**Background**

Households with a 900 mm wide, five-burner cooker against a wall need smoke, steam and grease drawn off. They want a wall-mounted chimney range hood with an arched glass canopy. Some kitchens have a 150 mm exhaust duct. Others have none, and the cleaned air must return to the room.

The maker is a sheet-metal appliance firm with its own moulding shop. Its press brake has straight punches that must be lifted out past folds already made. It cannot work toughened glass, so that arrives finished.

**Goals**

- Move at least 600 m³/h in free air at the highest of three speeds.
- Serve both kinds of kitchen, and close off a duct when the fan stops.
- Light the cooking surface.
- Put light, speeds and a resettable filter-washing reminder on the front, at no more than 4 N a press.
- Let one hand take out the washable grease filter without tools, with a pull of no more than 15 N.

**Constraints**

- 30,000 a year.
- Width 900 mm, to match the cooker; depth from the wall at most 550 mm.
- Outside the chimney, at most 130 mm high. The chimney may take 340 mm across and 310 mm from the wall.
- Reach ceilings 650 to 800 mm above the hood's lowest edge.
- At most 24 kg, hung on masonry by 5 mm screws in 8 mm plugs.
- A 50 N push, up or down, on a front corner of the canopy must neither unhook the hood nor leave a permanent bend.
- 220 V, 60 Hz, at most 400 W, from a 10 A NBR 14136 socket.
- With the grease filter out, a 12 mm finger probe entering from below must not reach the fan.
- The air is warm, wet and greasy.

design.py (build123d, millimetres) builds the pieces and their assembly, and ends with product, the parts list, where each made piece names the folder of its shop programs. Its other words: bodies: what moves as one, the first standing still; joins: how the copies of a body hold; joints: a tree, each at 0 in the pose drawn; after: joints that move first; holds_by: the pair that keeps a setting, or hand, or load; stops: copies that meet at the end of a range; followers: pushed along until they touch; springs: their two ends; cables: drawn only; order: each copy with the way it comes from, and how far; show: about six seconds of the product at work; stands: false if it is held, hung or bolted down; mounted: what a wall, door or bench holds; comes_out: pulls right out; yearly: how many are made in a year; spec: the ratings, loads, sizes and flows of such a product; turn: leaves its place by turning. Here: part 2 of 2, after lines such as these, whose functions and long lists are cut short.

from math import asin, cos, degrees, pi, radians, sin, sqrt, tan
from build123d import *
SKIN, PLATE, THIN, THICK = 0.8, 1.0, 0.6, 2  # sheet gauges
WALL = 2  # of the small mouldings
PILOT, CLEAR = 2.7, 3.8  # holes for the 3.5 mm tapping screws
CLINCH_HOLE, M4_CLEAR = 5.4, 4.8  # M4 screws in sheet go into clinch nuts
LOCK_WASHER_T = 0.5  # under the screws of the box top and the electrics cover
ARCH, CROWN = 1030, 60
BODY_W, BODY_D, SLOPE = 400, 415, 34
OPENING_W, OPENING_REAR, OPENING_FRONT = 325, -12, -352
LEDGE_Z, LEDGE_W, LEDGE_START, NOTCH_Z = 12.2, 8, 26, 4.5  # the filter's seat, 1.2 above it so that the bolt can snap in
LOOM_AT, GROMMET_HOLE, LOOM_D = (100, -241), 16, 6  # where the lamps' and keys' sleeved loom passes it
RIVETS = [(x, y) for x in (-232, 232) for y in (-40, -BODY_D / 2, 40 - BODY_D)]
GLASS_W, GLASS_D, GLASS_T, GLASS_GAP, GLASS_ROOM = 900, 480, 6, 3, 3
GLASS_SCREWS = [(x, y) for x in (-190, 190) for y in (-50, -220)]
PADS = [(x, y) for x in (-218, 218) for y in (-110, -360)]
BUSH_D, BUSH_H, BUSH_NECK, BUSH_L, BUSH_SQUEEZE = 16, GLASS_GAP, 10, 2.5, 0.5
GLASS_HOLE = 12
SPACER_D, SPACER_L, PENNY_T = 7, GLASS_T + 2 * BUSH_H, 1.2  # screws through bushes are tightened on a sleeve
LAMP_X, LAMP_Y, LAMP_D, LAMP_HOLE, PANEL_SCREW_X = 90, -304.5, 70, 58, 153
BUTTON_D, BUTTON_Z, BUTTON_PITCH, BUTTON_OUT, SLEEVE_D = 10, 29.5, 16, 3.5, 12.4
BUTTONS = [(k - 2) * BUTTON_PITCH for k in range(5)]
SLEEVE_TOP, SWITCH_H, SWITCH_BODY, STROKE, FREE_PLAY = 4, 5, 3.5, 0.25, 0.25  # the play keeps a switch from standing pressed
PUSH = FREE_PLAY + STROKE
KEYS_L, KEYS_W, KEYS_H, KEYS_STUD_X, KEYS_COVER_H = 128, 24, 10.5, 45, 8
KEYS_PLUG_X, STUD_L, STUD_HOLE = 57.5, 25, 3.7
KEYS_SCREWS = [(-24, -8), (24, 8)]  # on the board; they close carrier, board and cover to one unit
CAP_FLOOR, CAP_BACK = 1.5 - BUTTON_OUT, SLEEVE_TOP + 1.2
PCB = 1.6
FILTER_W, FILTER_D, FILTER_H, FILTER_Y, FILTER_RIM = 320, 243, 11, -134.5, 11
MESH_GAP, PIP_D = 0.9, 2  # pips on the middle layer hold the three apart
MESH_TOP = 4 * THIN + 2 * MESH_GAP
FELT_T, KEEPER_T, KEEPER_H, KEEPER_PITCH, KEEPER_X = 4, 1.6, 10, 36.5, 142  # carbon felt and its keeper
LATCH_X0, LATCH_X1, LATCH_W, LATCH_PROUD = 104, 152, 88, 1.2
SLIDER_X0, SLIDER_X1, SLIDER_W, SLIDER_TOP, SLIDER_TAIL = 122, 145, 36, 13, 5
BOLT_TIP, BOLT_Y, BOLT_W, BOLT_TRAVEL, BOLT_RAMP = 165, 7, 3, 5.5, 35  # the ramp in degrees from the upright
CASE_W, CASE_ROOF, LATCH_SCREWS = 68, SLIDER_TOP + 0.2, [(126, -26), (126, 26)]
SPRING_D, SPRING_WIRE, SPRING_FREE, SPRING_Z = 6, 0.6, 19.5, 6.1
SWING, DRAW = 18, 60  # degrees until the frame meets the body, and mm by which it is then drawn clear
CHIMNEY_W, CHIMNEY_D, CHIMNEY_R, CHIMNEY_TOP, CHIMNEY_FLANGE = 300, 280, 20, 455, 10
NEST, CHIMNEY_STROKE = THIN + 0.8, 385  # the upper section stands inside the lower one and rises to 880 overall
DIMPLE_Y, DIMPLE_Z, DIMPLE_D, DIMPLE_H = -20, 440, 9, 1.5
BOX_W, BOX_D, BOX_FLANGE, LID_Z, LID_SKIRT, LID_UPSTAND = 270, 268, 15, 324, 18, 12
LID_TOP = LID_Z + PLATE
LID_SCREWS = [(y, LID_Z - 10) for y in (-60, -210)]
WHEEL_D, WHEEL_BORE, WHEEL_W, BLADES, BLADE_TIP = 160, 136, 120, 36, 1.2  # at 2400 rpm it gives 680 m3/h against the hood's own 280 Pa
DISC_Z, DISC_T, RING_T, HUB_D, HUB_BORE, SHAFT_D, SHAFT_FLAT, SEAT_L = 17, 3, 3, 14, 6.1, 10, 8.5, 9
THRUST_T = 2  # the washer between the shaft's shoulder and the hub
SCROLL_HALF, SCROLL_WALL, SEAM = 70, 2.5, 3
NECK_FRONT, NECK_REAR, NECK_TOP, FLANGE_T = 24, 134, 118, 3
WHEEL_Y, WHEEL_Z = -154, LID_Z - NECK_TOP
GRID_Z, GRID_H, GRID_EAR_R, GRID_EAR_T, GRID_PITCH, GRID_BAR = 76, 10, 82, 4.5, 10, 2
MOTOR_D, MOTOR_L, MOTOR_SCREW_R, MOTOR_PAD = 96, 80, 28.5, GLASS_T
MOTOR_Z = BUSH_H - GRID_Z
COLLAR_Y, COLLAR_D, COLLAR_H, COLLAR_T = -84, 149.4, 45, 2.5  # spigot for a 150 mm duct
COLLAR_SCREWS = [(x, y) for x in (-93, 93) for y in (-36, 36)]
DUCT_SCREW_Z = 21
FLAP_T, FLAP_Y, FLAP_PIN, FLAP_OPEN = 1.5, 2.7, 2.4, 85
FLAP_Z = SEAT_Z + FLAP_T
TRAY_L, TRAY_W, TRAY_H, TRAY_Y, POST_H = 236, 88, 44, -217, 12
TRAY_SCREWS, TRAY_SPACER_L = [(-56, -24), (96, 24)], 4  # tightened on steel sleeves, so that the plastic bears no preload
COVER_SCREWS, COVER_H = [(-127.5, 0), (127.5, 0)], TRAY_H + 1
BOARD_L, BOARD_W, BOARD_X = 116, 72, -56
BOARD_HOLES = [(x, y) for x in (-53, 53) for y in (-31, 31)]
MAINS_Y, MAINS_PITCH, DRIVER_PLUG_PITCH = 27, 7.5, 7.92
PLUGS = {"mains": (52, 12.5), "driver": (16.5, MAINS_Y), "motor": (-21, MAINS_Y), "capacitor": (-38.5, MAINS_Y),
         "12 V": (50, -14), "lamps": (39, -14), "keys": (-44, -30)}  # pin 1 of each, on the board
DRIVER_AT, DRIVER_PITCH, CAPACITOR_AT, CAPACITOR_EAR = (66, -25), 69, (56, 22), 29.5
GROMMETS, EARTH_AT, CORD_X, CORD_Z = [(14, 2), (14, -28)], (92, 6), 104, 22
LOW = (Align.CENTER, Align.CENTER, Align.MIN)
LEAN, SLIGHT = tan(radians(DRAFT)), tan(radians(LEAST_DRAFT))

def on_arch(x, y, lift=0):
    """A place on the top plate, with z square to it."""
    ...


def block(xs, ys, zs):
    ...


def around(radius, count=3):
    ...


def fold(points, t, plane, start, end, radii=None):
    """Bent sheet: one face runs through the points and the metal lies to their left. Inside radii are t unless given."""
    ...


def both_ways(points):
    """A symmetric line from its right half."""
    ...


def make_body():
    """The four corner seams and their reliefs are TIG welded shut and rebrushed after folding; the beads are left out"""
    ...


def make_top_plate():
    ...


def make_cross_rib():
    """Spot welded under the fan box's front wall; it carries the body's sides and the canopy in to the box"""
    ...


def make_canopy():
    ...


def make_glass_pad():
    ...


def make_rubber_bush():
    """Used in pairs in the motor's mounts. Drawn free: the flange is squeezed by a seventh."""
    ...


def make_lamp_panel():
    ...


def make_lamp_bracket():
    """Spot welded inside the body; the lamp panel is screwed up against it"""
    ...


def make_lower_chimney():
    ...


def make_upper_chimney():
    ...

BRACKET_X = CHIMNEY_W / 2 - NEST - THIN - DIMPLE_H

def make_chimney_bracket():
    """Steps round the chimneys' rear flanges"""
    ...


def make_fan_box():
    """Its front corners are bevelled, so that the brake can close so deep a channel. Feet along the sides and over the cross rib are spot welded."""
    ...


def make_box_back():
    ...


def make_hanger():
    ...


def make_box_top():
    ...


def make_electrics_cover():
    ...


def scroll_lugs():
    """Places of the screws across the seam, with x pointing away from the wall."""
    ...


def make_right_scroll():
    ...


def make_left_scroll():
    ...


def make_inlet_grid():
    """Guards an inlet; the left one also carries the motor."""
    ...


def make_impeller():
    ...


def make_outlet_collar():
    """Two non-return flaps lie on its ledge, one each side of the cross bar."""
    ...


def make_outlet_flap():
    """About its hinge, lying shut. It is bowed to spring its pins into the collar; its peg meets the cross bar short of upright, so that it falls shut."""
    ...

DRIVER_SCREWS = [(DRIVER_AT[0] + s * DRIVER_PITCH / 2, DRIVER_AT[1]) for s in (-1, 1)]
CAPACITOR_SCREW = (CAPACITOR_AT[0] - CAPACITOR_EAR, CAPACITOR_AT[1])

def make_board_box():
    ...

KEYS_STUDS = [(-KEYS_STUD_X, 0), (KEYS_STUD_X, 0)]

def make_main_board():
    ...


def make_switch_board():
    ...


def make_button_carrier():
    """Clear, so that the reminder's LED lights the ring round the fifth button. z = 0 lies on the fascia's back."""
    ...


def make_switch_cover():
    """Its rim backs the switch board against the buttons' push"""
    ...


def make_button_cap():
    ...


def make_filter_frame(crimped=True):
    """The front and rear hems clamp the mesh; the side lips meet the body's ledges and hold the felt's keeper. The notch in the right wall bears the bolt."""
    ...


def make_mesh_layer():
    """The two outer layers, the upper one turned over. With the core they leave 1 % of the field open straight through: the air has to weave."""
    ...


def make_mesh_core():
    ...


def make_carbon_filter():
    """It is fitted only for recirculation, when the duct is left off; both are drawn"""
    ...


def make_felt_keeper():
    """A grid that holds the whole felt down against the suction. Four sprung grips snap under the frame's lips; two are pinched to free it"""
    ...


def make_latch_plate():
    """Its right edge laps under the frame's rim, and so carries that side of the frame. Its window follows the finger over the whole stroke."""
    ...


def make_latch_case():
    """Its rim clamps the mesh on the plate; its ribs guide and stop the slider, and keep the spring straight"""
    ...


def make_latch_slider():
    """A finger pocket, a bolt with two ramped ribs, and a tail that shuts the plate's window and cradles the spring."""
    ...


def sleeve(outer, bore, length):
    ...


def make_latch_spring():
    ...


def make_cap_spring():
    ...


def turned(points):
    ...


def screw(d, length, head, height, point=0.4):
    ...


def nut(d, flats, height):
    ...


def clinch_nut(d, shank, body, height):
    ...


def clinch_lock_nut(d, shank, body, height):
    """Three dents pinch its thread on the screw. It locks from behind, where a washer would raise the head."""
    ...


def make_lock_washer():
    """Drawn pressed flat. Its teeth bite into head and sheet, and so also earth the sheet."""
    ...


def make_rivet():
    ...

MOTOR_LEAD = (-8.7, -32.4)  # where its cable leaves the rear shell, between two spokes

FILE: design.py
def make_motor():
    with BuildPart() as motor:
        Cylinder(MOTOR_D / 2, MOTOR_L, align=LOW)
        fillet(motor.edges().filter_by(GeomType.CIRCLE), 8)
        Cylinder(15, MOTOR_L + 5, align=LOW)  # bearing seat
        with Locations((0, 0, 6)):
            Cylinder(6.05, MOTOR_L, align=LOW, mode=Mode.SUBTRACT)
        with Locations(around(MOTOR_SCREW_R)):
            Cylinder(2, 12, align=LOW, mode=Mode.SUBTRACT)
    return motor.part

def make_motor_shaft():
    shoulder = DISC_Z - THRUST_T - MOTOR_Z
    end, tip = shoulder + THRUST_T + SEAT_L - 0.5, WHEEL_W / 2 - MOTOR_Z + 11
    with BuildPart() as shaft:
        add(turned([(0, 6.1), (6, 6.1), (6, shoulder), (SHAFT_D / 2, shoulder), (SHAFT_D / 2, end), (3, end), (3, tip), (0, tip)]))
        add(block((SHAFT_FLAT - SHAFT_D / 2, SHAFT_D), (-SHAFT_D, SHAFT_D), (shoulder, end)), mode=Mode.SUBTRACT)
    return shaft.part


LAMP_H = 20


def make_lamp():
    r, body = LAMP_D / 2, LAMP_HOLE / 2 - 1
    return turned([(r, 0), (r, -0.8), (r - 4, -2.5), (24, -2.5), (24, 2), (0, 2), (0, LAMP_H), (body - 3, LAMP_H), (body, LAMP_H - 3), (body, 0)])


def make_lamp_lens():
    return turned([(0, -1), (24, -1), (24, 2), (0, 2)])


def make_lamp_clip():
    body = LAMP_HOLE / 2 - 1
    return fold([(body, 16), (body, 12), (body + 3, SKIN - 0.2)], 0.4, Plane.XZ, -4, 4)


def make_tact_switch():
    with BuildPart() as switch:
        Box(6, 6, SWITCH_BODY, align=LOW)
        with GridLocations(7.4, 4.5, 2, 2):
            Box(1.6, 0.7, 0.3, align=LOW)
        with Locations((0, 0, SWITCH_BODY)):
            Cylinder(1.85, 2 * (0.8 + STROKE), mode=Mode.SUBTRACT)
    return switch.part


def make_tact_button():
    return turned([(0, 2.7), (1.75, 2.7), (1.75, SWITCH_H), (0, SWITCH_H)])


def make_led_driver():
    with BuildPart() as driver:
        Box(60, 30, 20, align=LOW)
        fillet(driver.edges().filter_by(Axis.Z), 2)
        with BuildSketch():
            RectangleRounded(78, 18, 3)
            with Locations((-DRIVER_PITCH / 2 - 5, 0), (DRIVER_PITCH / 2 + 5, 0)):
                SlotCenterToCenter(10, 4, mode=Mode.SUBTRACT)
        extrude(amount=3)
    return driver.part


def make_capacitor():
    with BuildPart() as capacitor:
        Box(47, 35, 23, align=LOW)
        fillet(capacitor.edges().filter_by(Axis.Y), 1)
        with BuildSketch(), Locations((CAPACITOR_EAR, 0)):
            with Locations((-1.5, 0)):
                RectangleRounded(13, 12, 4)
            Circle(4.3 / 2, mode=Mode.SUBTRACT)
        extrude(amount=2.5)
    return capacitor.part


def make_cord_bushing():
    with BuildPart() as bushing:
        add(turned([(3.4, -9.6), (5.1, -9.6), (6.5, -2.5), (5.9, -2.5), (5.9, 0), (3.4, 0)]))
        Box(16, 10.6, 20, mode=Mode.INTERSECT)
        add(sleeve(15, 6.8, 6.4))
    return bushing.part


def make_grommet():
    """Its skin is pierced: it stretches over the loom's plugs and closes round the cable, so that no fumes are drawn through the board's box."""
    flange, neck = GROMMET_HOLE / 2 + 2.5, GROMMET_HOLE / 2
    return turned([(LOOM_D / 2, 1.2), (LOOM_D / 2, 2), (flange, 2), (flange, 0), (neck, 0), (neck, -PLATE), (flange, -PLATE), (flange, -PLATE - 2),
                   (neck - 2, -PLATE - 2), (neck - 2, 1.2)])


def make_glass_grommet():
    """Its tapered foot is pushed through the glass from above and keeps it there. Drawn free: head and foot are squeezed by a seventh."""
    end, face, neck = SPACER_L / 2 + BUSH_SQUEEZE, GLASS_T / 2, GLASS_HOLE / 2 - 0.5
    return turned([(SPACER_D / 2, end), (BUSH_D / 2, end), (BUSH_D / 2, face), (neck, face), (neck, -face), (neck + 1.5, -face), (neck + 1.5, -face - 1),
                   (neck, -end), (SPACER_D / 2, -end)])


def make_lamp_connector():
    with BuildPart() as connector:
        Box(30, 16, 10, align=LOW)
        fillet(connector.edges().filter_by(Axis.Z), 2)
    return connector.part


def make_ring_terminal():
    with BuildPart() as terminal:
        with BuildSketch():
            Circle(4)
            Rectangle(8, 2.8, align=(Align.MIN, Align.CENTER))
            Circle(4.3 / 2, mode=Mode.SUBTRACT)
        extrude(amount=0.75)
        with Locations(Pos(7, 0, 1.65) * Rot(0, 90, 0)):
            add(sleeve(4.3, 1.8, 10))
    return terminal.part


def make_plug():
    """NBR 14136, three pins of 4 mm."""
    with BuildPart() as plug:
        with BuildSketch(Plane.YZ):
            Polygon(*both_ways([(13, 0), (17.75, 8.5), (13, 17)]), align=None)
        extrude(amount=36)
        with BuildSketch(Plane.YZ), Locations((-9.5, 8.5), (9.5, 8.5), (0, 11.5)):
            Circle(2)
        extrude(amount=-19)
    return plug.part


def make_duct():
    r, start = COLLAR_D / 2, 14
    inside = [(r, start)] + [(r + 3 * (k % 2), COLLAR_H + 5 * k) for k in range(17)]
    with BuildPart() as duct:
        add(turned(inside + [(x + 0.8, z) for x, z in reversed(inside)]))
        with Locations(Plane.YZ), Locations((0, DUCT_SCREW_Z)):
            Cylinder(CLEAR / 2, 2 * COLLAR_D, mode=Mode.SUBTRACT)
    return duct.part


# ---------------------------------------------------------------- assembly

HUNG = Pos(0, 0, ARCH - CROWN - sqrt((ARCH + GLASS_GAP) ** 2 - (GLASS_W / 2) ** 2))  # the canopy's tips are lowest
OVER = Rot(180, 0, 0)
SIDES = (Rot(0, 0, 180), Rot(0, 0, 0))  # left, right
OUTWARD = Rot(0, 90, 0)
BLOWER = Pos(0, WHEEL_Y, WHEEL_Z) * Plane.YZ.location
GRIDS = [BLOWER * Rot(0, a, 0) * Pos(0, 0, GRID_Z) for a in (180, 0)]
MOUNTS = [GRIDS[0] * Pos(p) for p in around(MOTOR_SCREW_R)]
LID_SEATS = [Pos(0, y, z) * side * Pos(BOX_W / 2 + PLATE, 0) * OUTWARD for side in SIDES for y, z in LID_SCREWS]
COLLAR = Pos(0, COLLAR_Y, LID_TOP)
TRAY = Pos(0, TRAY_Y, LID_TOP)
BOARD = TRAY * Pos(BOARD_X, 0, POST_H)
DRIVER = TRAY * Pos(*DRIVER_AT, POST_H) * Rot(0, 0, 180)
CAPACITOR = TRAY * Pos(*CAPACITOR_AT, POST_H) * Rot(0, 0, 180)
CORD = TRAY * Pos(CORD_X, TRAY_W / 2 - (TRAY_H - CORD_Z - 7.5) * LEAN, CORD_Z) * Rot(-90, 0, 0)
EARTH = TRAY * Pos(EARTH_AT)
RINGS = [EARTH * Pos(0, 0, 3.2 + 0.75 * k) * Rot(0, 0, a) for k, a in enumerate((20, 200))]
PLUG = TRAY * Pos(-40, 0, COVER_H + SKIN)
KEYS = Pos(0, SKIN - BODY_D, BUTTON_Z) * Rot(-90, 0, 0)
KEY_BOARD = KEYS * Pos(0, 0, KEYS_H) * OVER * Pos(0, 0, -PCB)
KEY_COVER = KEYS * Pos(0, 0, KEYS_H + PCB + KEYS_COVER_H) * OVER
SWITCHES = [KEY_BOARD * Pos(x, 0, PCB) for x in BUTTONS]
LAMPS = [Pos(x, LAMP_Y, 0) for x in (-LAMP_X, LAMP_X)]
CONNECTOR = Pos(0, LAMP_Y, SKIN)
FLAPS = [COLLAR * side * Pos(0, FLAP_Y, FLAP_Z) for side in SIDES]  # front, rear
FILTER = Pos(0, FILTER_Y, 0)

if __name__ == "__main__":
    duct_screw, long_screw, small_screw = screw(3.5, 9.5, 6.6, 2.9, 2.8), screw(3.5, 13, 6.6, 2.9, 2.8), screw(2.9, 9.5, 5.5, 2.4, 2.3)
    m4_screw, m4_short, m3_screw, m4_clinch = screw(4, 20, 7.6, 2.2), screw(4, 6, 7.6, 2.2), screw(3, 6, 5.7, 1.65), clinch_nut(4, CLINCH_HOLE, 7.9, 2)
    washer, spacer, bush = sleeve(16, 4.3, PENNY_T), sleeve(SPACER_D, 4.3, SPACER_L), make_rubber_bush()
    mesh, grid, cap, lock_washer = make_mesh_layer(), make_inlet_grid(), make_button_cap(), make_lock_washer()
    assembly = Compound(children=[
        Pos() * make_body(),  # Body-1
        Pos() * make_top_plate(),  # Top plate-1
        Pos() * make_cross_rib(),  # Cross rib-1
        *[on_arch(x, y) * make_rivet() for x, y in RIVETS],  # Rivet
        *[on_arch(x, y, -PLATE) * OVER * m4_clinch for x, y in GLASS_SCREWS],  # Glass nut
        *[on_arch(x, y) * make_glass_pad() for x, y in PADS],  # Glass pad
        Pos() * make_canopy(),  # Canopy-1
        *[on_arch(x, y, SPACER_L / 2) * make_glass_grommet() for x, y in GLASS_SCREWS],  # Glass grommet
        *[on_arch(x, y) * spacer for x, y in GLASS_SCREWS],  # Spacer
        *[on_arch(x, y, SPACER_L) * washer for x, y in GLASS_SCREWS],  # Washer
        *[on_arch(x, y, SPACER_L + PENNY_T) * m4_screw for x, y in GLASS_SCREWS],  # Glass screw
        *[Pos(0, LAMP_Y, SKIN) * side * Pos(PANEL_SCREW_X, 0) * make_lamp_bracket() for side in SIDES],  # Lamp bracket
        *[Pos(0, LAMP_Y, SKIN + PLATE) * side * Pos(PANEL_SCREW_X, 0) * clinch_lock_nut(4, CLINCH_HOLE, 7.9, 2) for side in SIDES],  # Panel nut
        Pos(0, LAMP_Y, 0) * make_lamp_panel(),  # Lamp panel-1
        *[Pos(0, LAMP_Y, 0) * side * Pos(PANEL_SCREW_X, 0) * OVER * m4_short for side in SIDES],  # Panel screw
        *[at * make_lamp() for at in LAMPS],  # Lamp
        *[at * make_lamp_lens() for at in LAMPS],  # Lamp lens
        *[at * side * make_lamp_clip() for at in LAMPS for side in SIDES],  # Lamp clip
        CONNECTOR * make_lamp_connector(),  # Lamp connector-1
        *[KEYS * Pos(p) * turned([(0, 0), (2.25, 0), (2.25, 1), (1.5, 1), (1.5, STUD_L), (0, STUD_L)]) for p in KEYS_STUDS],  # Weld stud
        KEYS * make_button_carrier(),  # Button carrier-1
        *[KEYS * Pos(x, 0) * cap for x in BUTTONS],  # Button cap
        *[KEYS * Pos(x, 0, CAP_FLOOR) * make_cap_spring() for x in BUTTONS],  # Cap spring
        KEY_BOARD * make_switch_board(),  # Switch board-1
        *[at * make_tact_switch() for at in SWITCHES],  # Tact switch
        *[at * make_tact_button() for at in SWITCHES],  # Tact button
        KEY_COVER * make_switch_cover(),  # Switch cover-1
        *[KEY_COVER * Pos(p) * OVER * screw(2.9, 16, 5.5, 2.4, 2.3) for p in KEYS_SCREWS],  # Switch screw
        *[KEYS * Pos(*p, KEYS_H + PCB + KEYS_COVER_H) * nut(3, 5.5, 4) for p in KEYS_STUDS],  # Switch nut
        Pos() * make_fan_box(),  # Fan box-1
        Pos() * make_box_back(),  # Box back-1

        Pos() * make_hanger(),  # Hanger-1
        *[Pos(0, y, z) * side * Pos(BOX_W / 2 - PLATE, 0) * OUTWARD * OVER * m4_clinch for side in SIDES for y, z in LID_SCREWS],  # Box nut
        Pos() * make_box_top(),  # Box top-1
        *[TRAY * Pos(*p, -PLATE) * OVER * m4_clinch for p in TRAY_SCREWS + COVER_SCREWS],  # Top nut
        *[at * lock_washer for at in LID_SEATS],  # Lock washer
        *[at * Pos(0, 0, LOCK_WASHER_T) * m4_short for at in LID_SEATS],  # Box screw
        BLOWER * make_left_scroll(),  # Left scroll-1
        BLOWER * make_right_scroll(),  # Right scroll-1
        *[BLOWER * at * Pos(0, 0, -SEAM) * OVER * long_screw for at in scroll_lugs()],  # Scroll screw
        *[at * grid for at in GRIDS],  # Inlet grid
        *[at * Pos(*p, GRID_EAR_T) * long_screw for at in GRIDS for p in around(GRID_EAR_R)],  # Grid screw
        BLOWER * Pos(0, 0, MOTOR_Z) * make_motor(),  # Motor-1
        BLOWER * Pos(0, 0, MOTOR_Z) * make_motor_shaft(),  # Motor shaft-1
        *[at * OVER * bush for at in MOUNTS],  # Rubber bush
        *[at * Pos(0, 0, MOTOR_PAD) * bush for at in MOUNTS],  # Rubber bush
        *[at * Pos(0, 0, -BUSH_H) * spacer for at in MOUNTS],  # Spacer
        *[at * Pos(0, 0, MOTOR_PAD + BUSH_H) * washer for at in MOUNTS],  # Washer
        *[at * Pos(0, 0, MOTOR_PAD + BUSH_H + PENNY_T) * m4_screw for at in MOUNTS],  # Motor screw
        BLOWER * Pos(0, 0, DISC_Z - THRUST_T) * sleeve(20, 10.5, THRUST_T),  # Thrust washer-1
        BLOWER * make_impeller(),  # Impeller-1
        BLOWER * Pos(0, 0, WHEEL_W / 2) * sleeve(12, 6.4, 1.6),  # Shaft washer-1
        BLOWER * Pos(0, 0, WHEEL_W / 2 + 1.6) * nut(6, 10, 7),  # Shaft nut-1
        COLLAR * make_outlet_collar(),  # Outlet collar-1
        *[at * make_outlet_flap() for at in FLAPS],  # Outlet flap
        *[COLLAR * Pos(*p, -PLATE - FLANGE_T - 8 * SLIGHT) * OVER * long_screw for p in COLLAR_SCREWS],  # Collar screw
        COLLAR * make_duct(),  # Duct-1
        *[COLLAR * side * Pos(COLLAR_D / 2 + 0.8, 0, DUCT_SCREW_Z) * OUTWARD * duct_screw for side in SIDES],  # Duct screw
        TRAY * make_board_box(),  # Board box-1
        *[TRAY * Pos(p) * sleeve(SPACER_D, 4.3, TRAY_SPACER_L) for p in TRAY_SCREWS],  # Tray spacer
        *[TRAY * Pos(*p, TRAY_SPACER_L) * washer for p in TRAY_SCREWS],  # Washer
        *[TRAY * Pos(*p, TRAY_SPACER_L + PENNY_T) * screw(4, 10, 7.6, 2.2) for p in TRAY_SCREWS],  # Tray screw
        *[TRAY * Pos(p) * make_grommet() for p in GROMMETS],  # Grommet
        on_arch(*LOOM_AT) * make_grommet(),  # Grommet-3
        BOARD * make_main_board(),  # Main board-1
        *[BOARD * Pos(*p, PCB) * small_screw for p in BOARD_HOLES],  # Board screw
        DRIVER * make_led_driver(),  # LED driver-1
        *[TRAY * Pos(*p, POST_H + 3) * long_screw for p in DRIVER_SCREWS],  # Driver screw
        CAPACITOR * make_capacitor(),  # Capacitor-1
        TRAY * Pos(*CAPACITOR_SCREW, POST_H + 2.5) * long_screw,  # Capacitor screw-1
        EARTH * Pos(0, 0, -PLATE) * turned([(0, 0), (2, 0), (2, 12), (0, 12)]),  # Earth stud-1
        EARTH * nut(4, 7, 3.2),  # Earth nut-1
        EARTH * Pos(0, 0, 4.7) * nut(4, 7, 5),  # Earth lock nut-1
        *[at * make_ring_terminal() for at in RINGS],  # Earth terminal
        CORD * make_cord_bushing(),  # Cord bushing-1
        TRAY * make_electrics_cover(),  # Electrics cover-1
        *[TRAY * Pos(*p, SKIN) * lock_washer for p in COVER_SCREWS],  # Lock washer
        *[TRAY * Pos(*p, SKIN + LOCK_WASHER_T) * m4_short for p in COVER_SCREWS],  # Cover screw
        PLUG * make_plug(),  # Mains plug-1
        Pos() * make_lower_chimney(),  # Lower chimney-1
        Pos() * make_upper_chimney(),  # Upper chimney-1
        Pos(0, 0, DIMPLE_Z) * make_chimney_bracket(),  # Chimney bracket-1
        *[Pos(0, DIMPLE_Y, DIMPLE_Z) * side * Pos(BRACKET_X - PLATE, 0) * OUTWARD * OVER * clinch_lock_nut(3, 4.2, 6.3, 1.5) for side in SIDES],  # Bracket nut
        *[Pos(0, DIMPLE_Y, DIMPLE_Z) * side * Pos(BRACKET_X + THIN, 0) * OUTWARD * m3_screw for side in SIDES],  # Chimney screw
        FILTER * make_filter_frame(),  # Filter frame-1
        *[FILTER * at * mesh for at in (Pos(0, 0, THIN), Pos(0, 0, MESH_TOP) * OVER)],  # Mesh layer
        FILTER * Pos(0, 0, 2 * THIN + MESH_GAP) * make_mesh_core(),  # Mesh core-1
        FILTER * Pos(0, 0, MESH_TOP) * make_carbon_filter(),  # Carbon filter-1
        FILTER * Pos(0, 0, MESH_TOP + FELT_T) * make_felt_keeper(),  # Felt keeper-1
        FILTER * make_latch_plate(),  # Latch plate-1
        FILTER * make_latch_case(),  # Latch case-1
        FILTER * make_latch_slider(),  # Latch slider-1
        FILTER * Pos(LATCH_X0 + WALL, 0, SPRING_Z) * OUTWARD * make_latch_spring(),  # Latch spring-1
        *[FILTER * Pos(*p, CASE_ROOF + WALL) * small_screw for p in LATCH_SCREWS],  # Latch screw
    ]).move(HUNG)


def spot(place, *offset):
    return list((HUNG * place * Pos(*offset)).position)


def cable(d, colour, *points):
    """Each point is a place and an offset from it; a third entry gives the way, where it passes a hole or enters a terminal."""
    at = [Vector(spot(p[0], *p[1])) for p in points]
    ways = [Vector(p[2]) if len(p) > 2 else (b - a).normalized() for p, a, b in zip(points, at[:1] + at, at[1:] + at[-1:])]
    return {"d": d, "finish": colour + " plastic", "through": [["hood", list(p), list(w)] for p, w in zip(at, ways)]}


def terminal(name, k=0, pitch=MAINS_PITCH):
    """Down into pin k + 1 of a connector on the main board; no plug fits another's header. The plugs on the cores' ends are left out"""
    x, y = PLUGS[name]
    return (BOARD, (x + k * pitch, y, 20), DOWN), (BOARD, (x + k * pitch, y, PCB), DOWN)


def into_loom(name, pin, pitch):
    """A 12 V or key core, from its pin into the loom's sleeve."""
    return *[(*p[:2], UP) for p in reversed(terminal(name, pin, pitch))], (TRAY, (4, GROMMETS[1][1], 36), RIGHT), LOOM_START


def copies(name, *numbers):
    return [f"{name}-{k}" for k in numbers]


def put(names, way=(0, 0, 1), travel=60):
    return {"put": [names] if isinstance(names, str) else names, "from": list(way), "travel": travel}


def on_both_slopes(name, x, each=2, sign=1):
    ways = [(sign * s * x / ARCH, 0, sign * sqrt(1 - (x / ARCH) ** 2)) for s in (-1, 1)]
    return [put(copies(name, *range(1 + k * each, 1 + (k + 1) * each)), way, 400 if sign > 0 else 60) for k, way in enumerate(ways)]


def made(name, material, finish, **more):
    return {name: {"folder": name.lower().replace(" ", "_"), "material": material, "finish": finish, **more}}


def unit(bought, material, finish, grams, **more):
    return {"bought": bought, "material": material, "finish": finish, "grams": grams, **more}


UP, DOWN, LEFT, RIGHT, FRONT, REAR = (0, 0, 1), (0, 0, -1), (-1, 0, 0), (1, 0, 0), (0, -1, 0), (0, 1, 0)
HOOD, GLASS_X = Pos(), GLASS_SCREWS[-1][0]
STAINLESS, GALVANISED = ("stainless steel 430", "brushed stainless steel"), ("galvanised steel DX51D", "zinc steel")
MOTOR = "three-speed capacitor-run fan motor 220 V 319 W, 2400 rpm, d 96, shaft 10 mm with flat and M6 end, with thermal cut-out"
LAMP = "recessed LED lamp 12 V 2 W, 70 mm, with spring clips"
TACT = "tactile switch 6 x 6 x 5, surface mount, 1.6 N"
CORD_END, MOTOR_END = (CORD, (0, 0, -11), FRONT), (TRAY, (*GROMMETS[0], 12), UP)
LOOM_START, LOOM_END = (TRAY, (*GROMMETS[1], 20), DOWN), (HOOD, (40, -285, 17), FRONT)
RING_ENDS = [((at, (24, 0, 6)), (at, (12, 0, 1.65))) for at in RINGS]
FIVE, FOUR, BOTH = range(1, 6), range(1, 5), (1, 2)
KEY_NAMES, FLAP_NAMES = ("light button", "low", "medium", "high", "reset"), ("front flap", "rear flap")

product = {
    "name": "Chimney range hood with glass canopy", "yearly": 30000, "stands": False, "mounted": ["Hanger-1", "Body-1"],
    "pieces": {
        **made("Body", *STAINLESS), **made("Lamp panel", *STAINLESS), **made("Lower chimney", *STAINLESS), **made("Upper chimney", *STAINLESS),
        **made("Top plate", *GALVANISED), **made("Cross rib", *GALVANISED), **made("Lamp bracket", *GALVANISED), **made("Fan box", *GALVANISED), **made("Box back", *GALVANISED),
        **made("Box top", *GALVANISED), **made("Electrics cover", *GALVANISED), **made("Chimney bracket", *GALVANISED), **made("Hanger", *GALVANISED),
        **made("Left scroll", "PP V0", "black plastic"), **made("Right scroll", "PP V0", "black plastic"), **made("Outlet collar", "PP V0", "black plastic"),
        **made("Inlet grid", "PA6-GF30 V0", "black plastic"), **made("Impeller", "PA6-GF30 V0", "dark grey plastic"),
        **made("Outlet flap", "PP V0", "black plastic", flexible=True), **made("Felt keeper", "PP V0", "black plastic", flexible=True),
        **made("Board box", "PC-ABS V0", "black plastic"), **made("Main board", "FR4", "green"), **made("Switch board", "FR4", "green"),
        **made("Button carrier", "copolyester", "clear"), **made("Switch cover", "PBT-GF30 V0", "black plastic"), **made("Button cap", "ABS", "chrome"),
        **made("Filter frame", "aluminium 3003-H14", "aluminium", set=True), **made("Mesh layer", "aluminium 3003-H14", "aluminium"),
        **made("Carbon filter", "felt", "dark grey felt"), **made("Latch plate", "PA6", "light grey plastic"), **made("Latch case", "PA6", "light grey plastic"),
        **made("Latch slider", "acetal (POM)", "light grey plastic"), **made("Latch spring", "stainless steel 304", "stainless steel"),
        **made("Cap spring", "stainless steel 304", "stainless steel"), **made("Mesh core", "aluminium 3003-H14", "aluminium"),
        **made("Glass pad", "rubber NBR", "black rubber"), **made("Rubber bush", "rubber NBR", "grey rubber"),
        "Canopy": unit("toughened bent glass 900 x 477 x 6, drilled, edges polished", "glass", "clear", 5400),
        "Motor": unit(MOTOR, "steel shells with copper", "zinc steel", 2900,
                      threads=[{"male": False, "d": 4, "pitch": 0.7, "from": [x, y, 0], "to": [x, y, 12]} for x, y in around(MOTOR_SCREW_R)]),
        "Motor shaft": unit(MOTOR, "steel", "steel", 70,
                            threads=[{"male": True, "d": 6, "pitch": 1, "from": [0, 0, WHEEL_W / 2 - MOTOR_Z], "to": [0, 0, WHEEL_W / 2 - MOTOR_Z + 11]}]),
        "Lamp": unit(LAMP, "aluminium", "chrome", 40), "Lamp lens": unit(LAMP, "PC", "white plastic", 6),
        "Lamp clip": unit(LAMP, "spring steel", "steel", 0.4, flexible=True),
        "Tact switch": unit(TACT, "pa6", "black plastic", 0.25), "Tact button": unit(TACT, "pom", "grey plastic", 0.03),
        "LED driver": unit("constant voltage LED driver 12 V, 6 W, 78 x 30 x 20", "white plastic, potted", "white plastic", 58),
        "Capacitor": unit("CBB61 motor run capacitor 5 uF 450 V, with ear and two leads", "abs filled with film and resin", "black plastic", 49),
        "Cord bushing": unit("snap-in nylon strain relief for a 6.8 mm cord", "pa6", "black plastic", 1.4),
        "Grommet": unit("rubber grommet, blind, for a 16 mm hole, 16 x 12, 1 mm panel", "rubber", "black rubber", 1.5, flexible=True),
        "Glass grommet": unit("anti-vibration grommet for a 12 mm hole in a 6 mm pane, bore 7", "rubber", "grey rubber", 1.7, flexible=True),
        "Lamp connector": unit("plug-in distributor for two 12 V LED lamps, self-adhesive, 30 x 16 x 10", "pa6", "white plastic", 5),
        "Earth terminal": unit("M4 ring terminal for 0.75 mm2 earth wire", "copper, tinned", "tin", 0.6),
        "Mains plug": unit("mains plug NBR 14136 with earth, 10 A, 1.5 m cord 3 x 0.75 mm2", "pvc", "black plastic", 130),
        "Duct": unit("flexible ribbed duct 150 mm", "PP", "white plastic", 120),
        "Rivet": unit("ISO 15979 blind rivet 3.2 x 6", "mild steel", "zinc steel", 0.6, set=True),
        "Weld stud": unit("weld stud M3 x 25, ISO 13918 PT, stainless A2", "stainless steel 304", "stainless steel", 1,
                          threads=[{"male": True, "d": 3, "pitch": 0.5, "from": [0, 0, 2], "to": [0, 0, STUD_L]}]),
        "Spacer": unit("steel spacer sleeve 7 x 4.3 x 12", "mild steel", "zinc steel", 2.3),
        "Washer": unit("large or penny washer M4, 16 x 1.2, zinc steel", "mild steel", "zinc steel", 1.8),
        "Tray spacer": unit("steel spacer sleeve 7 x 4.3 x 4", "mild steel", "zinc steel", 0.8),
        "Lock washer": unit("serrated lock washer M4, DIN 6798 A, 4.3 x 8 x 0.5", "spring steel", "zinc steel", 0.13),
        "Panel nut": unit("self-clinching lock nut M4, all metal, for a 5.4 hole in 1 mm sheet (PEM SL-M4-1)", "hardened steel", "zinc steel", 0.6,
                          threads=[{"male": False, "d": 4, "pitch": 0.7, "from": [0, 0, 2], "to": [0, 0, -0.9]}]),
        "Bracket nut": unit("self-clinching lock nut M3, all metal, for a 4.2 hole in 1 mm sheet (PEM SL-M3-1)", "hardened steel", "zinc steel", 0.3,
                            threads=[{"male": False, "d": 3, "pitch": 0.5, "from": [0, 0, 1.5], "to": [0, 0, -0.9]}]),
        **{name + " screw": {"bought": "ISO7380 M4x6", "finish": "zinc steel"} for name in ("Box", "Cover")},
        "Tray screw": {"bought": "ISO7380 M4x10", "finish": "zinc steel"},
        **{name + " screw": {"bought": "TAPPING 3.5x13"} for name in ("Scroll", "Grid", "Collar", "Driver", "Capacitor")},
        **{name + " nut": {"bought": "CLINCH M4"} for name in ("Glass", "Box", "Top")},
        "Duct screw": {"bought": "TAPPING 3.5x9.5"}, "Switch screw": {"bought": "TAPPING 2.9x16"},
        "Board screw": {"bought": "TAPPING 2.9x9.5"}, "Latch screw": {"bought": "TAPPING 2.9x9.5", "finish": "stainless steel"},
        "Panel screw": {"bought": "ISO7380 M4x6", "finish": "stainless steel"}, "Glass screw": {"bought": "ISO7380 M4x20", "finish": "stainless steel"},
        "Motor screw": {"bought": "ISO7380 M4x20", "finish": "zinc steel"}, "Chimney screw": {"bought": "ISO7380 M3x6", "finish": "stainless steel"},
        "Thrust washer": {"bought": "ISO7089 M10"}, "Shaft washer": {"bought": "ISO7089 M6"}, "Shaft nut": {"bought": "ISO7040 M6"}, "Switch nut": {"bought": "ISO10511 M3"},
        "Earth nut": {"bought": "ISO4032 M4"}, "Earth stud": {"bought": "STUD M4x12"}, "Earth lock nut": {"bought": "ISO10511 M4"},
    },
    "bodies": {
        "hood": ["Body-1"],
        "wheel": ["Motor shaft-1", "Thrust washer-1", "Impeller-1", "Shaft washer-1", "Shaft nut-1"],
        "filter": ["Filter frame-1", *copies("Mesh layer", *BOTH), "Mesh core-1", "Carbon filter-1", "Felt keeper-1",
                   "Latch plate-1", "Latch case-1", "Latch spring-1", *copies("Latch screw", *BOTH)],
        "slider": ["Latch slider-1"], **{name: [f"Outlet flap-{k}"] for k, name in zip(BOTH, FLAP_NAMES)},
        "upper chimney": ["Upper chimney-1", "Chimney bracket-1", *copies("Bracket nut", *BOTH), *copies("Chimney screw", *BOTH)],
        **{f"button {k}": [f"Button cap-{k}"] for k in FIVE}, **{f"plunger {k}": [f"Tact button-{k}"] for k in FIVE},
    },
    "joins": [
        *[[name, "Body-1", "weld"] for name in copies("Weld stud", *BOTH) + copies("Lamp bracket", *BOTH)],  # stud welds and spot welds
        ["Fan box-1", "Top plate-1", "weld"], ["Cross rib-1", "Top plate-1", "weld"], ["Box back-1", "Fan box-1", "weld"], ["Hanger-1", "Box back-1", "weld"],  # spot welds
        # self-clinching: the sheet flows into a groove of the nut or stud, which is drawn plain
        *[[f"{name} nut-{k}", sheet, "press"] for name, sheet in (("Glass", "Top plate-1"), ("Box", "Fan box-1"), ("Top", "Box top-1")) for k in FOUR],
        *[[f"Panel nut-{k}", f"Lamp bracket-{k}", "press"] for k in BOTH], *[[f"Bracket nut-{k}", "Chimney bracket-1", "press"] for k in BOTH],
        ["Earth stud-1", "Box top-1", "press"],
        *[[f"Motor screw-{k}", "Motor-1", "glue"] for k in (1, 2, 3)],  # thread locker
        *[[f"Glass pad-{k}", "Top plate-1", "glue"] for k in FOUR], *[[f"Lamp clip-{k}", "Lamp panel-1", "snap"] for k in FOUR],
        *[[f"Grommet-{k}", "Box top-1", "snap"] for k in BOTH], ["Grommet-3", "Top plate-1", "snap"], ["Cord bushing-1", "Board box-1", "snap"],
        *[[f"Glass grommet-{k}", "Canopy-1", "snap"] for k in FOUR], ["Felt keeper-1", "Filter frame-1", "snap"], ["Lamp connector-1", "Lamp panel-1", "glue"],
        *[[f"Tact switch-{k}", "Switch board-1", "solder"] for k in FIVE],
        ["Lower chimney-1", "Top plate-1", "rests"],
        ["Mains plug-1", "Electrics cover-1", "rests"],
    ],

    "joints": [
        {"name": "fan", "type": "hinge", "on": "hood", "moves": "wheel", "at": spot(BLOWER, 0, 0, 0), "axis": RIGHT},
        *[{"name": name, "type": "hinge", "on": "hood", "moves": name, "at": spot(at, 0, 0, 0), "axis": axis, "range": [0, FLAP_OPEN], "holds_by": "load"}
          for name, at, axis in zip(FLAP_NAMES, FLAPS, (LEFT, RIGHT))],
        *[{"name": name, "type": "slide", "on": "hood", "moves": f"button {k}", "at": spot(KEYS, x, 0, 0), "axis": REAR, "range": [0, PUSH]}
          for k, x, name in zip(FIVE, BUTTONS, KEY_NAMES)],
        *[{"name": f"switch {k}", "type": "slide", "on": "hood", "moves": f"plunger {k}", "at": spot(KEYS, x, 0, KEYS_H), "axis": REAR, "range": [0, STROKE]}
          for k, x in zip(FIVE, BUTTONS)],
        # no true guide: a hand tips the filter on two tabs in open notches and draws it out along its own plane
        {"name": "filter", "type": "turn-slide", "on": "hood", "moves": "filter", "at": spot(FILTER, 2 * SKIN - OPENING_W / 2, 0, NOTCH_Z), "about": REAR,
         "axis": [cos(radians(SWING)), 0, -sin(radians(SWING))], "range": {"turn": [0, SWING], "slide": [0, DRAW]}, "after": {"latch": BOLT_TRAVEL, "filter.turn": SWING},
         "holds_by": ["Latch slider-1", "Body-1"], "comes_out": True},
        {"name": "latch", "type": "slide", "on": "filter", "moves": "slider", "at": spot(FILTER, SLIDER_X0, 0, SPRING_Z), "axis": LEFT, "range": [0, BOLT_TRAVEL]},
        # the bracket's wall screws keep this setting; on site it is fixed first and the chimney is raised to it
        {"name": "chimney", "type": "slide", "on": "hood", "moves": "upper chimney", "at": spot(HOOD, 0, -CHIMNEY_D / 2, CHIMNEY_TOP), "axis": UP,
         "range": [0, CHIMNEY_STROKE], "comes_out": True},
    ],
    "stops": [
        {"joint": "latch", "at": 0, "between": ["Latch slider-1", "Latch case-1"]}, {"joint": "latch", "at": BOLT_TRAVEL, "between": ["Latch slider-1", "Latch case-1"]},
        {"joint": "filter.turn", "at": SWING, "between": ["Filter frame-1", "Body-1"]}, {"joint": "chimney", "at": 0, "between": ["Upper chimney-1", "Top plate-1"]},
        *[{"joint": name, "at": 0, "between": [f"Button cap-{k}", "Button carrier-1"]} for k, name in zip(FIVE, KEY_NAMES)],
        *[{"joint": name, "at": end, "between": [f"Outlet flap-{k}", "Outlet collar-1"]} for k, name in zip(BOTH, FLAP_NAMES) for end in (0, FLAP_OPEN)],
    ],
    "followers": [{"joint": f"switch {k}", "between": [f"Tact button-{k}", f"Button cap-{k}"], "toward": -1} for k in FIVE],
    "springs": [
        {"copy": "Latch spring-1", "from": ["filter", spot(FILTER, LATCH_X0 + WALL, 0, SPRING_Z)], "to": ["slider", spot(FILTER, SLIDER_X0, 0, SPRING_Z)]},
        *[{"copy": f"Cap spring-{k}", "from": ["hood", spot(KEYS, x, 0, KEYS_H - SWITCH_BODY)], "to": [f"button {k}", spot(KEYS, x, 0, CAP_FLOOR)]} for k, x in zip(FIVE, BUTTONS)],
    ],
    "cables": [
        cable(6.8, "black", (PLUG, (36, 0, 8.5), RIGHT), (PLUG, (140, 10, 10)), (CORD, (15, -22, 30), DOWN), (CORD, (0, 0, 8), FRONT), CORD_END),
        *[cable(2, colour, CORD_END, (TRAY, (88, 22 + 4 * k, 38)), (TRAY, (34, 20 + 4 * k, 39), LEFT),
                *[(BOARD * Pos(PLUGS["mains"]), (x, k * MAINS_PITCH, PCB + 3), LEFT) for x in (12, 0)])
          for k, colour in enumerate(("brown", "blue"))],
        cable(2, "green", CORD_END, (TRAY, (108, 18, 36)), (TRAY, (104, -2, 28)), (TRAY, (110, 6, 18)), *RING_ENDS[0]),  # slack, so that it parts last
        *[cable(2, colour, (DRIVER, (-30, k, 12), RIGHT), (TRAY, (106, -12, 36)), (TRAY, (20, 8 + 3 * k, 41), LEFT), *terminal("driver", k, DRIVER_PLUG_PITCH))
          for k, colour in enumerate(("brown", "blue"))],
        *[cable(1.6, colour, (DRIVER, (30, k, 12), LEFT), (TRAY, (20, -16 - 2 * k, 36)), *terminal("12 V", k, 2.5))
          for k, colour in enumerate(("red", "black"))],
        *[cable(1.8, "black", (CAPACITOR, (12 - 24 * k, 17.5, 11.5), FRONT), (TRAY, (30, -4 - 2 * k, 38), LEFT), (TRAY, (-60, 8 + 3 * k, 40), LEFT), *terminal("capacitor", k))
          for k in (0, 1)],
        cable(6, "black", (BLOWER, (*MOTOR_LEAD, MOTOR_Z), LEFT), (BLOWER, (*MOTOR_LEAD, -94), LEFT), (BLOWER, (-45, 30, -112), UP), (BLOWER, (-61, 94, -60), RIGHT),
              (TRAY, (-10, GROMMETS[0][1], -24), RIGHT), (TRAY, (*GROMMETS[0], -6), UP), MOTOR_END),
        *[cable(1.6, colour, MOTOR_END, (TRAY, (-10, 10 + 2 * k, 37), LEFT), *terminal("motor", k))
          for k, colour in enumerate(("yellow", "blue", "red", "grey", "white"))],
        cable(1.6, "green", MOTOR_END, (TRAY, (40, -2, 15), RIGHT), *RING_ENDS[1]),
        *[cable(1.4, colour, *into_loom("lamps", k, 2.5)) for k, colour in enumerate(("red", "black"))],
        *[cable(1.2, colour, *into_loom("keys", k, 2)) for k, colour in enumerate(("red", "black", "grey", "white"))],
        cable(LOOM_D, "black", LOOM_START, (TRAY, (*GROMMETS[1], -8), DOWN), (HOOD, (60, -245, 300)), (HOOD, (105, -245, 260), DOWN),
              *[(on_arch(*LOOM_AT), (0, 0, z), DOWN) for z in (6, -6)], (HOOD, (70, -250, 30)), (HOOD, (40, -266, 17), FRONT), LOOM_END),
        *[cable(1.4, colour, LOOM_END, (HOOD, (20, -288 + 2 * k, 14)), (CONNECTOR, (2 - 4 * k, 8, 5), FRONT)) for k, colour in enumerate(("red", "black"))],
        *[cable(1.4, colour, (CONNECTOR, (15 * s, 2 - 4 * k, 5), (s, 0, 0)), (at, (-25 * s, 4 - 8 * k, LAMP_H + 10)), (at, (0, 4 - 8 * k, LAMP_H), DOWN))
          for s, at in zip((-1, 1), LAMPS) for k, colour in enumerate(("red", "black"))],
        *[cable(1.2, colour, LOOM_END, (HOOD, (45 + 1.5 * k, -340, 26)), (KEY_BOARD, (85, 2 * k - 3, 0)),
                (KEY_BOARD, (KEYS_L / 2 + 3, 2 * k - 3, PCB + 2.5), LEFT), (KEY_BOARD, (KEYS_PLUG_X, 2 * k - 3, PCB + 1), LEFT))
          for k, colour in enumerate(("red", "black", "grey", "white"))],
    ],
    "order": [
        put("Body-1"), put(copies("Weld stud", *BOTH)),
        *[step for k in BOTH for step in ({"group": f"panel bracket {k}", "steps": [put(f"Lamp bracket-{k}"), put(f"Panel nut-{k}")]}, put(f"@panel bracket {k}", UP, 80))],
        {"group": "case", "steps": [
            put("Top plate-1"), *on_both_slopes("Glass nut", GLASS_X, sign=-1),
            {"group": "box", "steps": [put("Fan box-1"), put(copies("Box nut", 1, 2), RIGHT, 10), put(copies("Box nut", 3, 4), LEFT, 10)]},
            put("@box"), put("Cross rib-1", DOWN), put("Box back-1", REAR), put("Hanger-1", REAR), put("Grommet-3", DOWN)]},
        {"group": "keys", "steps": [
            put("Button carrier-1"), put(copies("Button cap", *FIVE), REAR), put(copies("Cap spring", *FIVE), REAR),
            {"group": "key board", "steps": [put("Switch board-1"), *[put([f"Tact switch-{k}", f"Tact button-{k}"], FRONT) for k in FIVE]]},
            put("@key board", REAR), put("Switch cover-1", REAR), put(copies("Switch screw", *BOTH), REAR)]},
        {"put": ["@keys"], "path": [[0, 30, 0], [0, 0, 80]]}, {"put": copies("Switch nut", *BOTH), "path": [[0, 10, 0], [0, 0, 80]]},
        put("@case", UP, 100), *on_both_slopes("Rivet", RIVETS[-1][0], each=3),
        {"group": "top", "steps": [
            put("Box top-1"), put("Earth stud-1", DOWN), put(copies("Top nut", *FOUR), DOWN), put(copies("Grommet", *BOTH)),
            {"group": "blower", "steps": [
                put("Inlet grid-1"), put(copies("Rubber bush", 1, 2, 3), RIGHT), put(copies("Rubber bush", 4, 5, 6), LEFT), put(copies("Spacer", 5, 6, 7), LEFT),
                put(["Motor-1", "Motor shaft-1"], RIGHT), put(copies("Washer", 5, 6, 7), LEFT), put(copies("Motor screw", 1, 2, 3), LEFT),
                put("Left scroll-1", RIGHT, 200), put(copies("Grid screw", 1, 2, 3), LEFT),
                put("Thrust washer-1", RIGHT, 80), put("Impeller-1", RIGHT, 150), put("Shaft washer-1", RIGHT), put("Shaft nut-1", RIGHT),
                put("Right scroll-1", RIGHT, 120), put(copies("Scroll screw", 1, 2, 3, 4), LEFT, 130), put("Inlet grid-2", RIGHT), put(copies("Grid screw", 4, 5, 6), RIGHT)]},
            put("@blower", DOWN), put("Outlet collar-1"), put(copies("Outlet flap", *BOTH)), put(copies("Collar screw", 1, 2, 3, 4), DOWN, 260)]},
        put("@top", UP, 320), *[put(copies(name, *pair), way, 130) for pair, way in (((1, 2), LEFT), ((3, 4), RIGHT)) for name in ("Lock washer", "Box screw")],
        {"group": "tray", "steps": [put("Board box-1"), put("Cord bushing-1", REAR)]},
        *[put(name, UP, 80) for name in ("@tray", copies("Tray spacer", *BOTH), copies("Washer", 8, 9), copies("Tray screw", *BOTH))],
        *[put(name, UP, 80) for name in ("Earth nut-1", "Earth terminal-1", "Earth terminal-2", "Earth lock nut-1", "Main board-1", copies("Board screw", 1, 2, 3, 4), "LED driver-1",
                                         copies("Driver screw", *BOTH), "Capacitor-1", "Capacitor screw-1", "Electrics cover-1", copies("Lock washer", 5, 6),
                                         copies("Cover screw", *BOTH), "Mains plug-1")],
        {"group": "lights", "steps": [put("Lamp panel-1"), *[put([f"Lamp-{k}", f"Lamp lens-{k}", *copies("Lamp clip", 2 * k - 1, 2 * k)], DOWN) for k in BOTH],
                                      put("Lamp connector-1")]},
        put("@lights", DOWN), put(copies("Panel screw", *BOTH), DOWN),
        *on_both_slopes("Glass pad", PADS[-1][0]),
        {"group": "canopy", "steps": [put("Canopy-1"), *on_both_slopes("Glass grommet", GLASS_X)]},
        put("@canopy", UP, 450), *on_both_slopes("Spacer", GLASS_X), *on_both_slopes("Washer", GLASS_X), *on_both_slopes("Glass screw", GLASS_X),
        {"group": "filter", "steps": [
            put("Mesh layer-1"), put("Mesh core-1"), put("Mesh layer-2"), put("Filter frame-1", DOWN), put("Latch plate-1", DOWN),
            {"group": "latch", "steps": [put("Latch slider-1"), put("Latch spring-1", LEFT), put("Latch case-1")]},
            put("@latch"), put(copies("Latch screw", *BOTH)), put("Carbon filter-1"), put("Felt keeper-1")]},
        {"put": ["@filter"], "turn": {"at": spot(FILTER, 2 * SKIN - OPENING_W / 2, 0, NOTCH_Z), "axis": REAR, "angle": 12},
         "path": [[8, 0, -1.5], [0, 0, -100]]},
        put("Duct-1", UP, 80), put("Duct screw-1", LEFT, 400), put("Duct screw-2", RIGHT, 400), put("Lower chimney-1", UP, 450),
        {"group": "bracket", "steps": [put("Chimney bracket-1"), put("Bracket nut-1", RIGHT, 10), put("Bracket nut-2", LEFT, 10),
                                       put("Upper chimney-1", DOWN), put("Chimney screw-1", LEFT), put("Chimney screw-2", RIGHT)]},
        put("@bracket", UP, 450),
    ],
    "show": [
        {"move": {"light button": PUSH}, "seconds": 0.3}, {"light": True, "move": {"light button": 0}, "seconds": 0.5},
        {"move": {"high": PUSH}, "seconds": 0.3}, {"move": {"high": 0, "fan": 360, **dict.fromkeys(FLAP_NAMES, FLAP_OPEN)}, "seconds": 0.4, "steady": True},
        {"move": {"fan": 1440}, "seconds": 1, "steady": True}, {"move": {"high": PUSH}, "seconds": 0.2}, {"move": {"high": 0, **dict.fromkeys(FLAP_NAMES, 0)}, "seconds": 0.4},
        {"move": {"latch": BOLT_TRAVEL}, "seconds": 0.4}, {"move": {"filter.turn": SWING}, "seconds": 0.6},
        {"move": {"filter.slide": DRAW}, "seconds": 0.4}, {"move": {"filter.slide": 0}, "seconds": 0.4},
        {"move": {"filter.turn": 0}, "seconds": 0.6}, {"move": {"latch": 0}, "seconds": 0.2},
        {"move": {"chimney": 250}, "seconds": 1}, {"move": {"chimney": 0}, "seconds": 0.8},
    ],
    "spec": {
        "size": [GLASS_W, GLASS_D, 495], "grams": 21000, "volts": 220, "watts": 323,
        "flows": [{"of": "air", "bar": 0.004, "in": spot(FILTER, 0, 0, 30), "out": spot(COLLAR, 0, 35, COLLAR_H), "open": dict.fromkeys(FLAP_NAMES, FLAP_OPEN), "bore": 100}],
    },
}
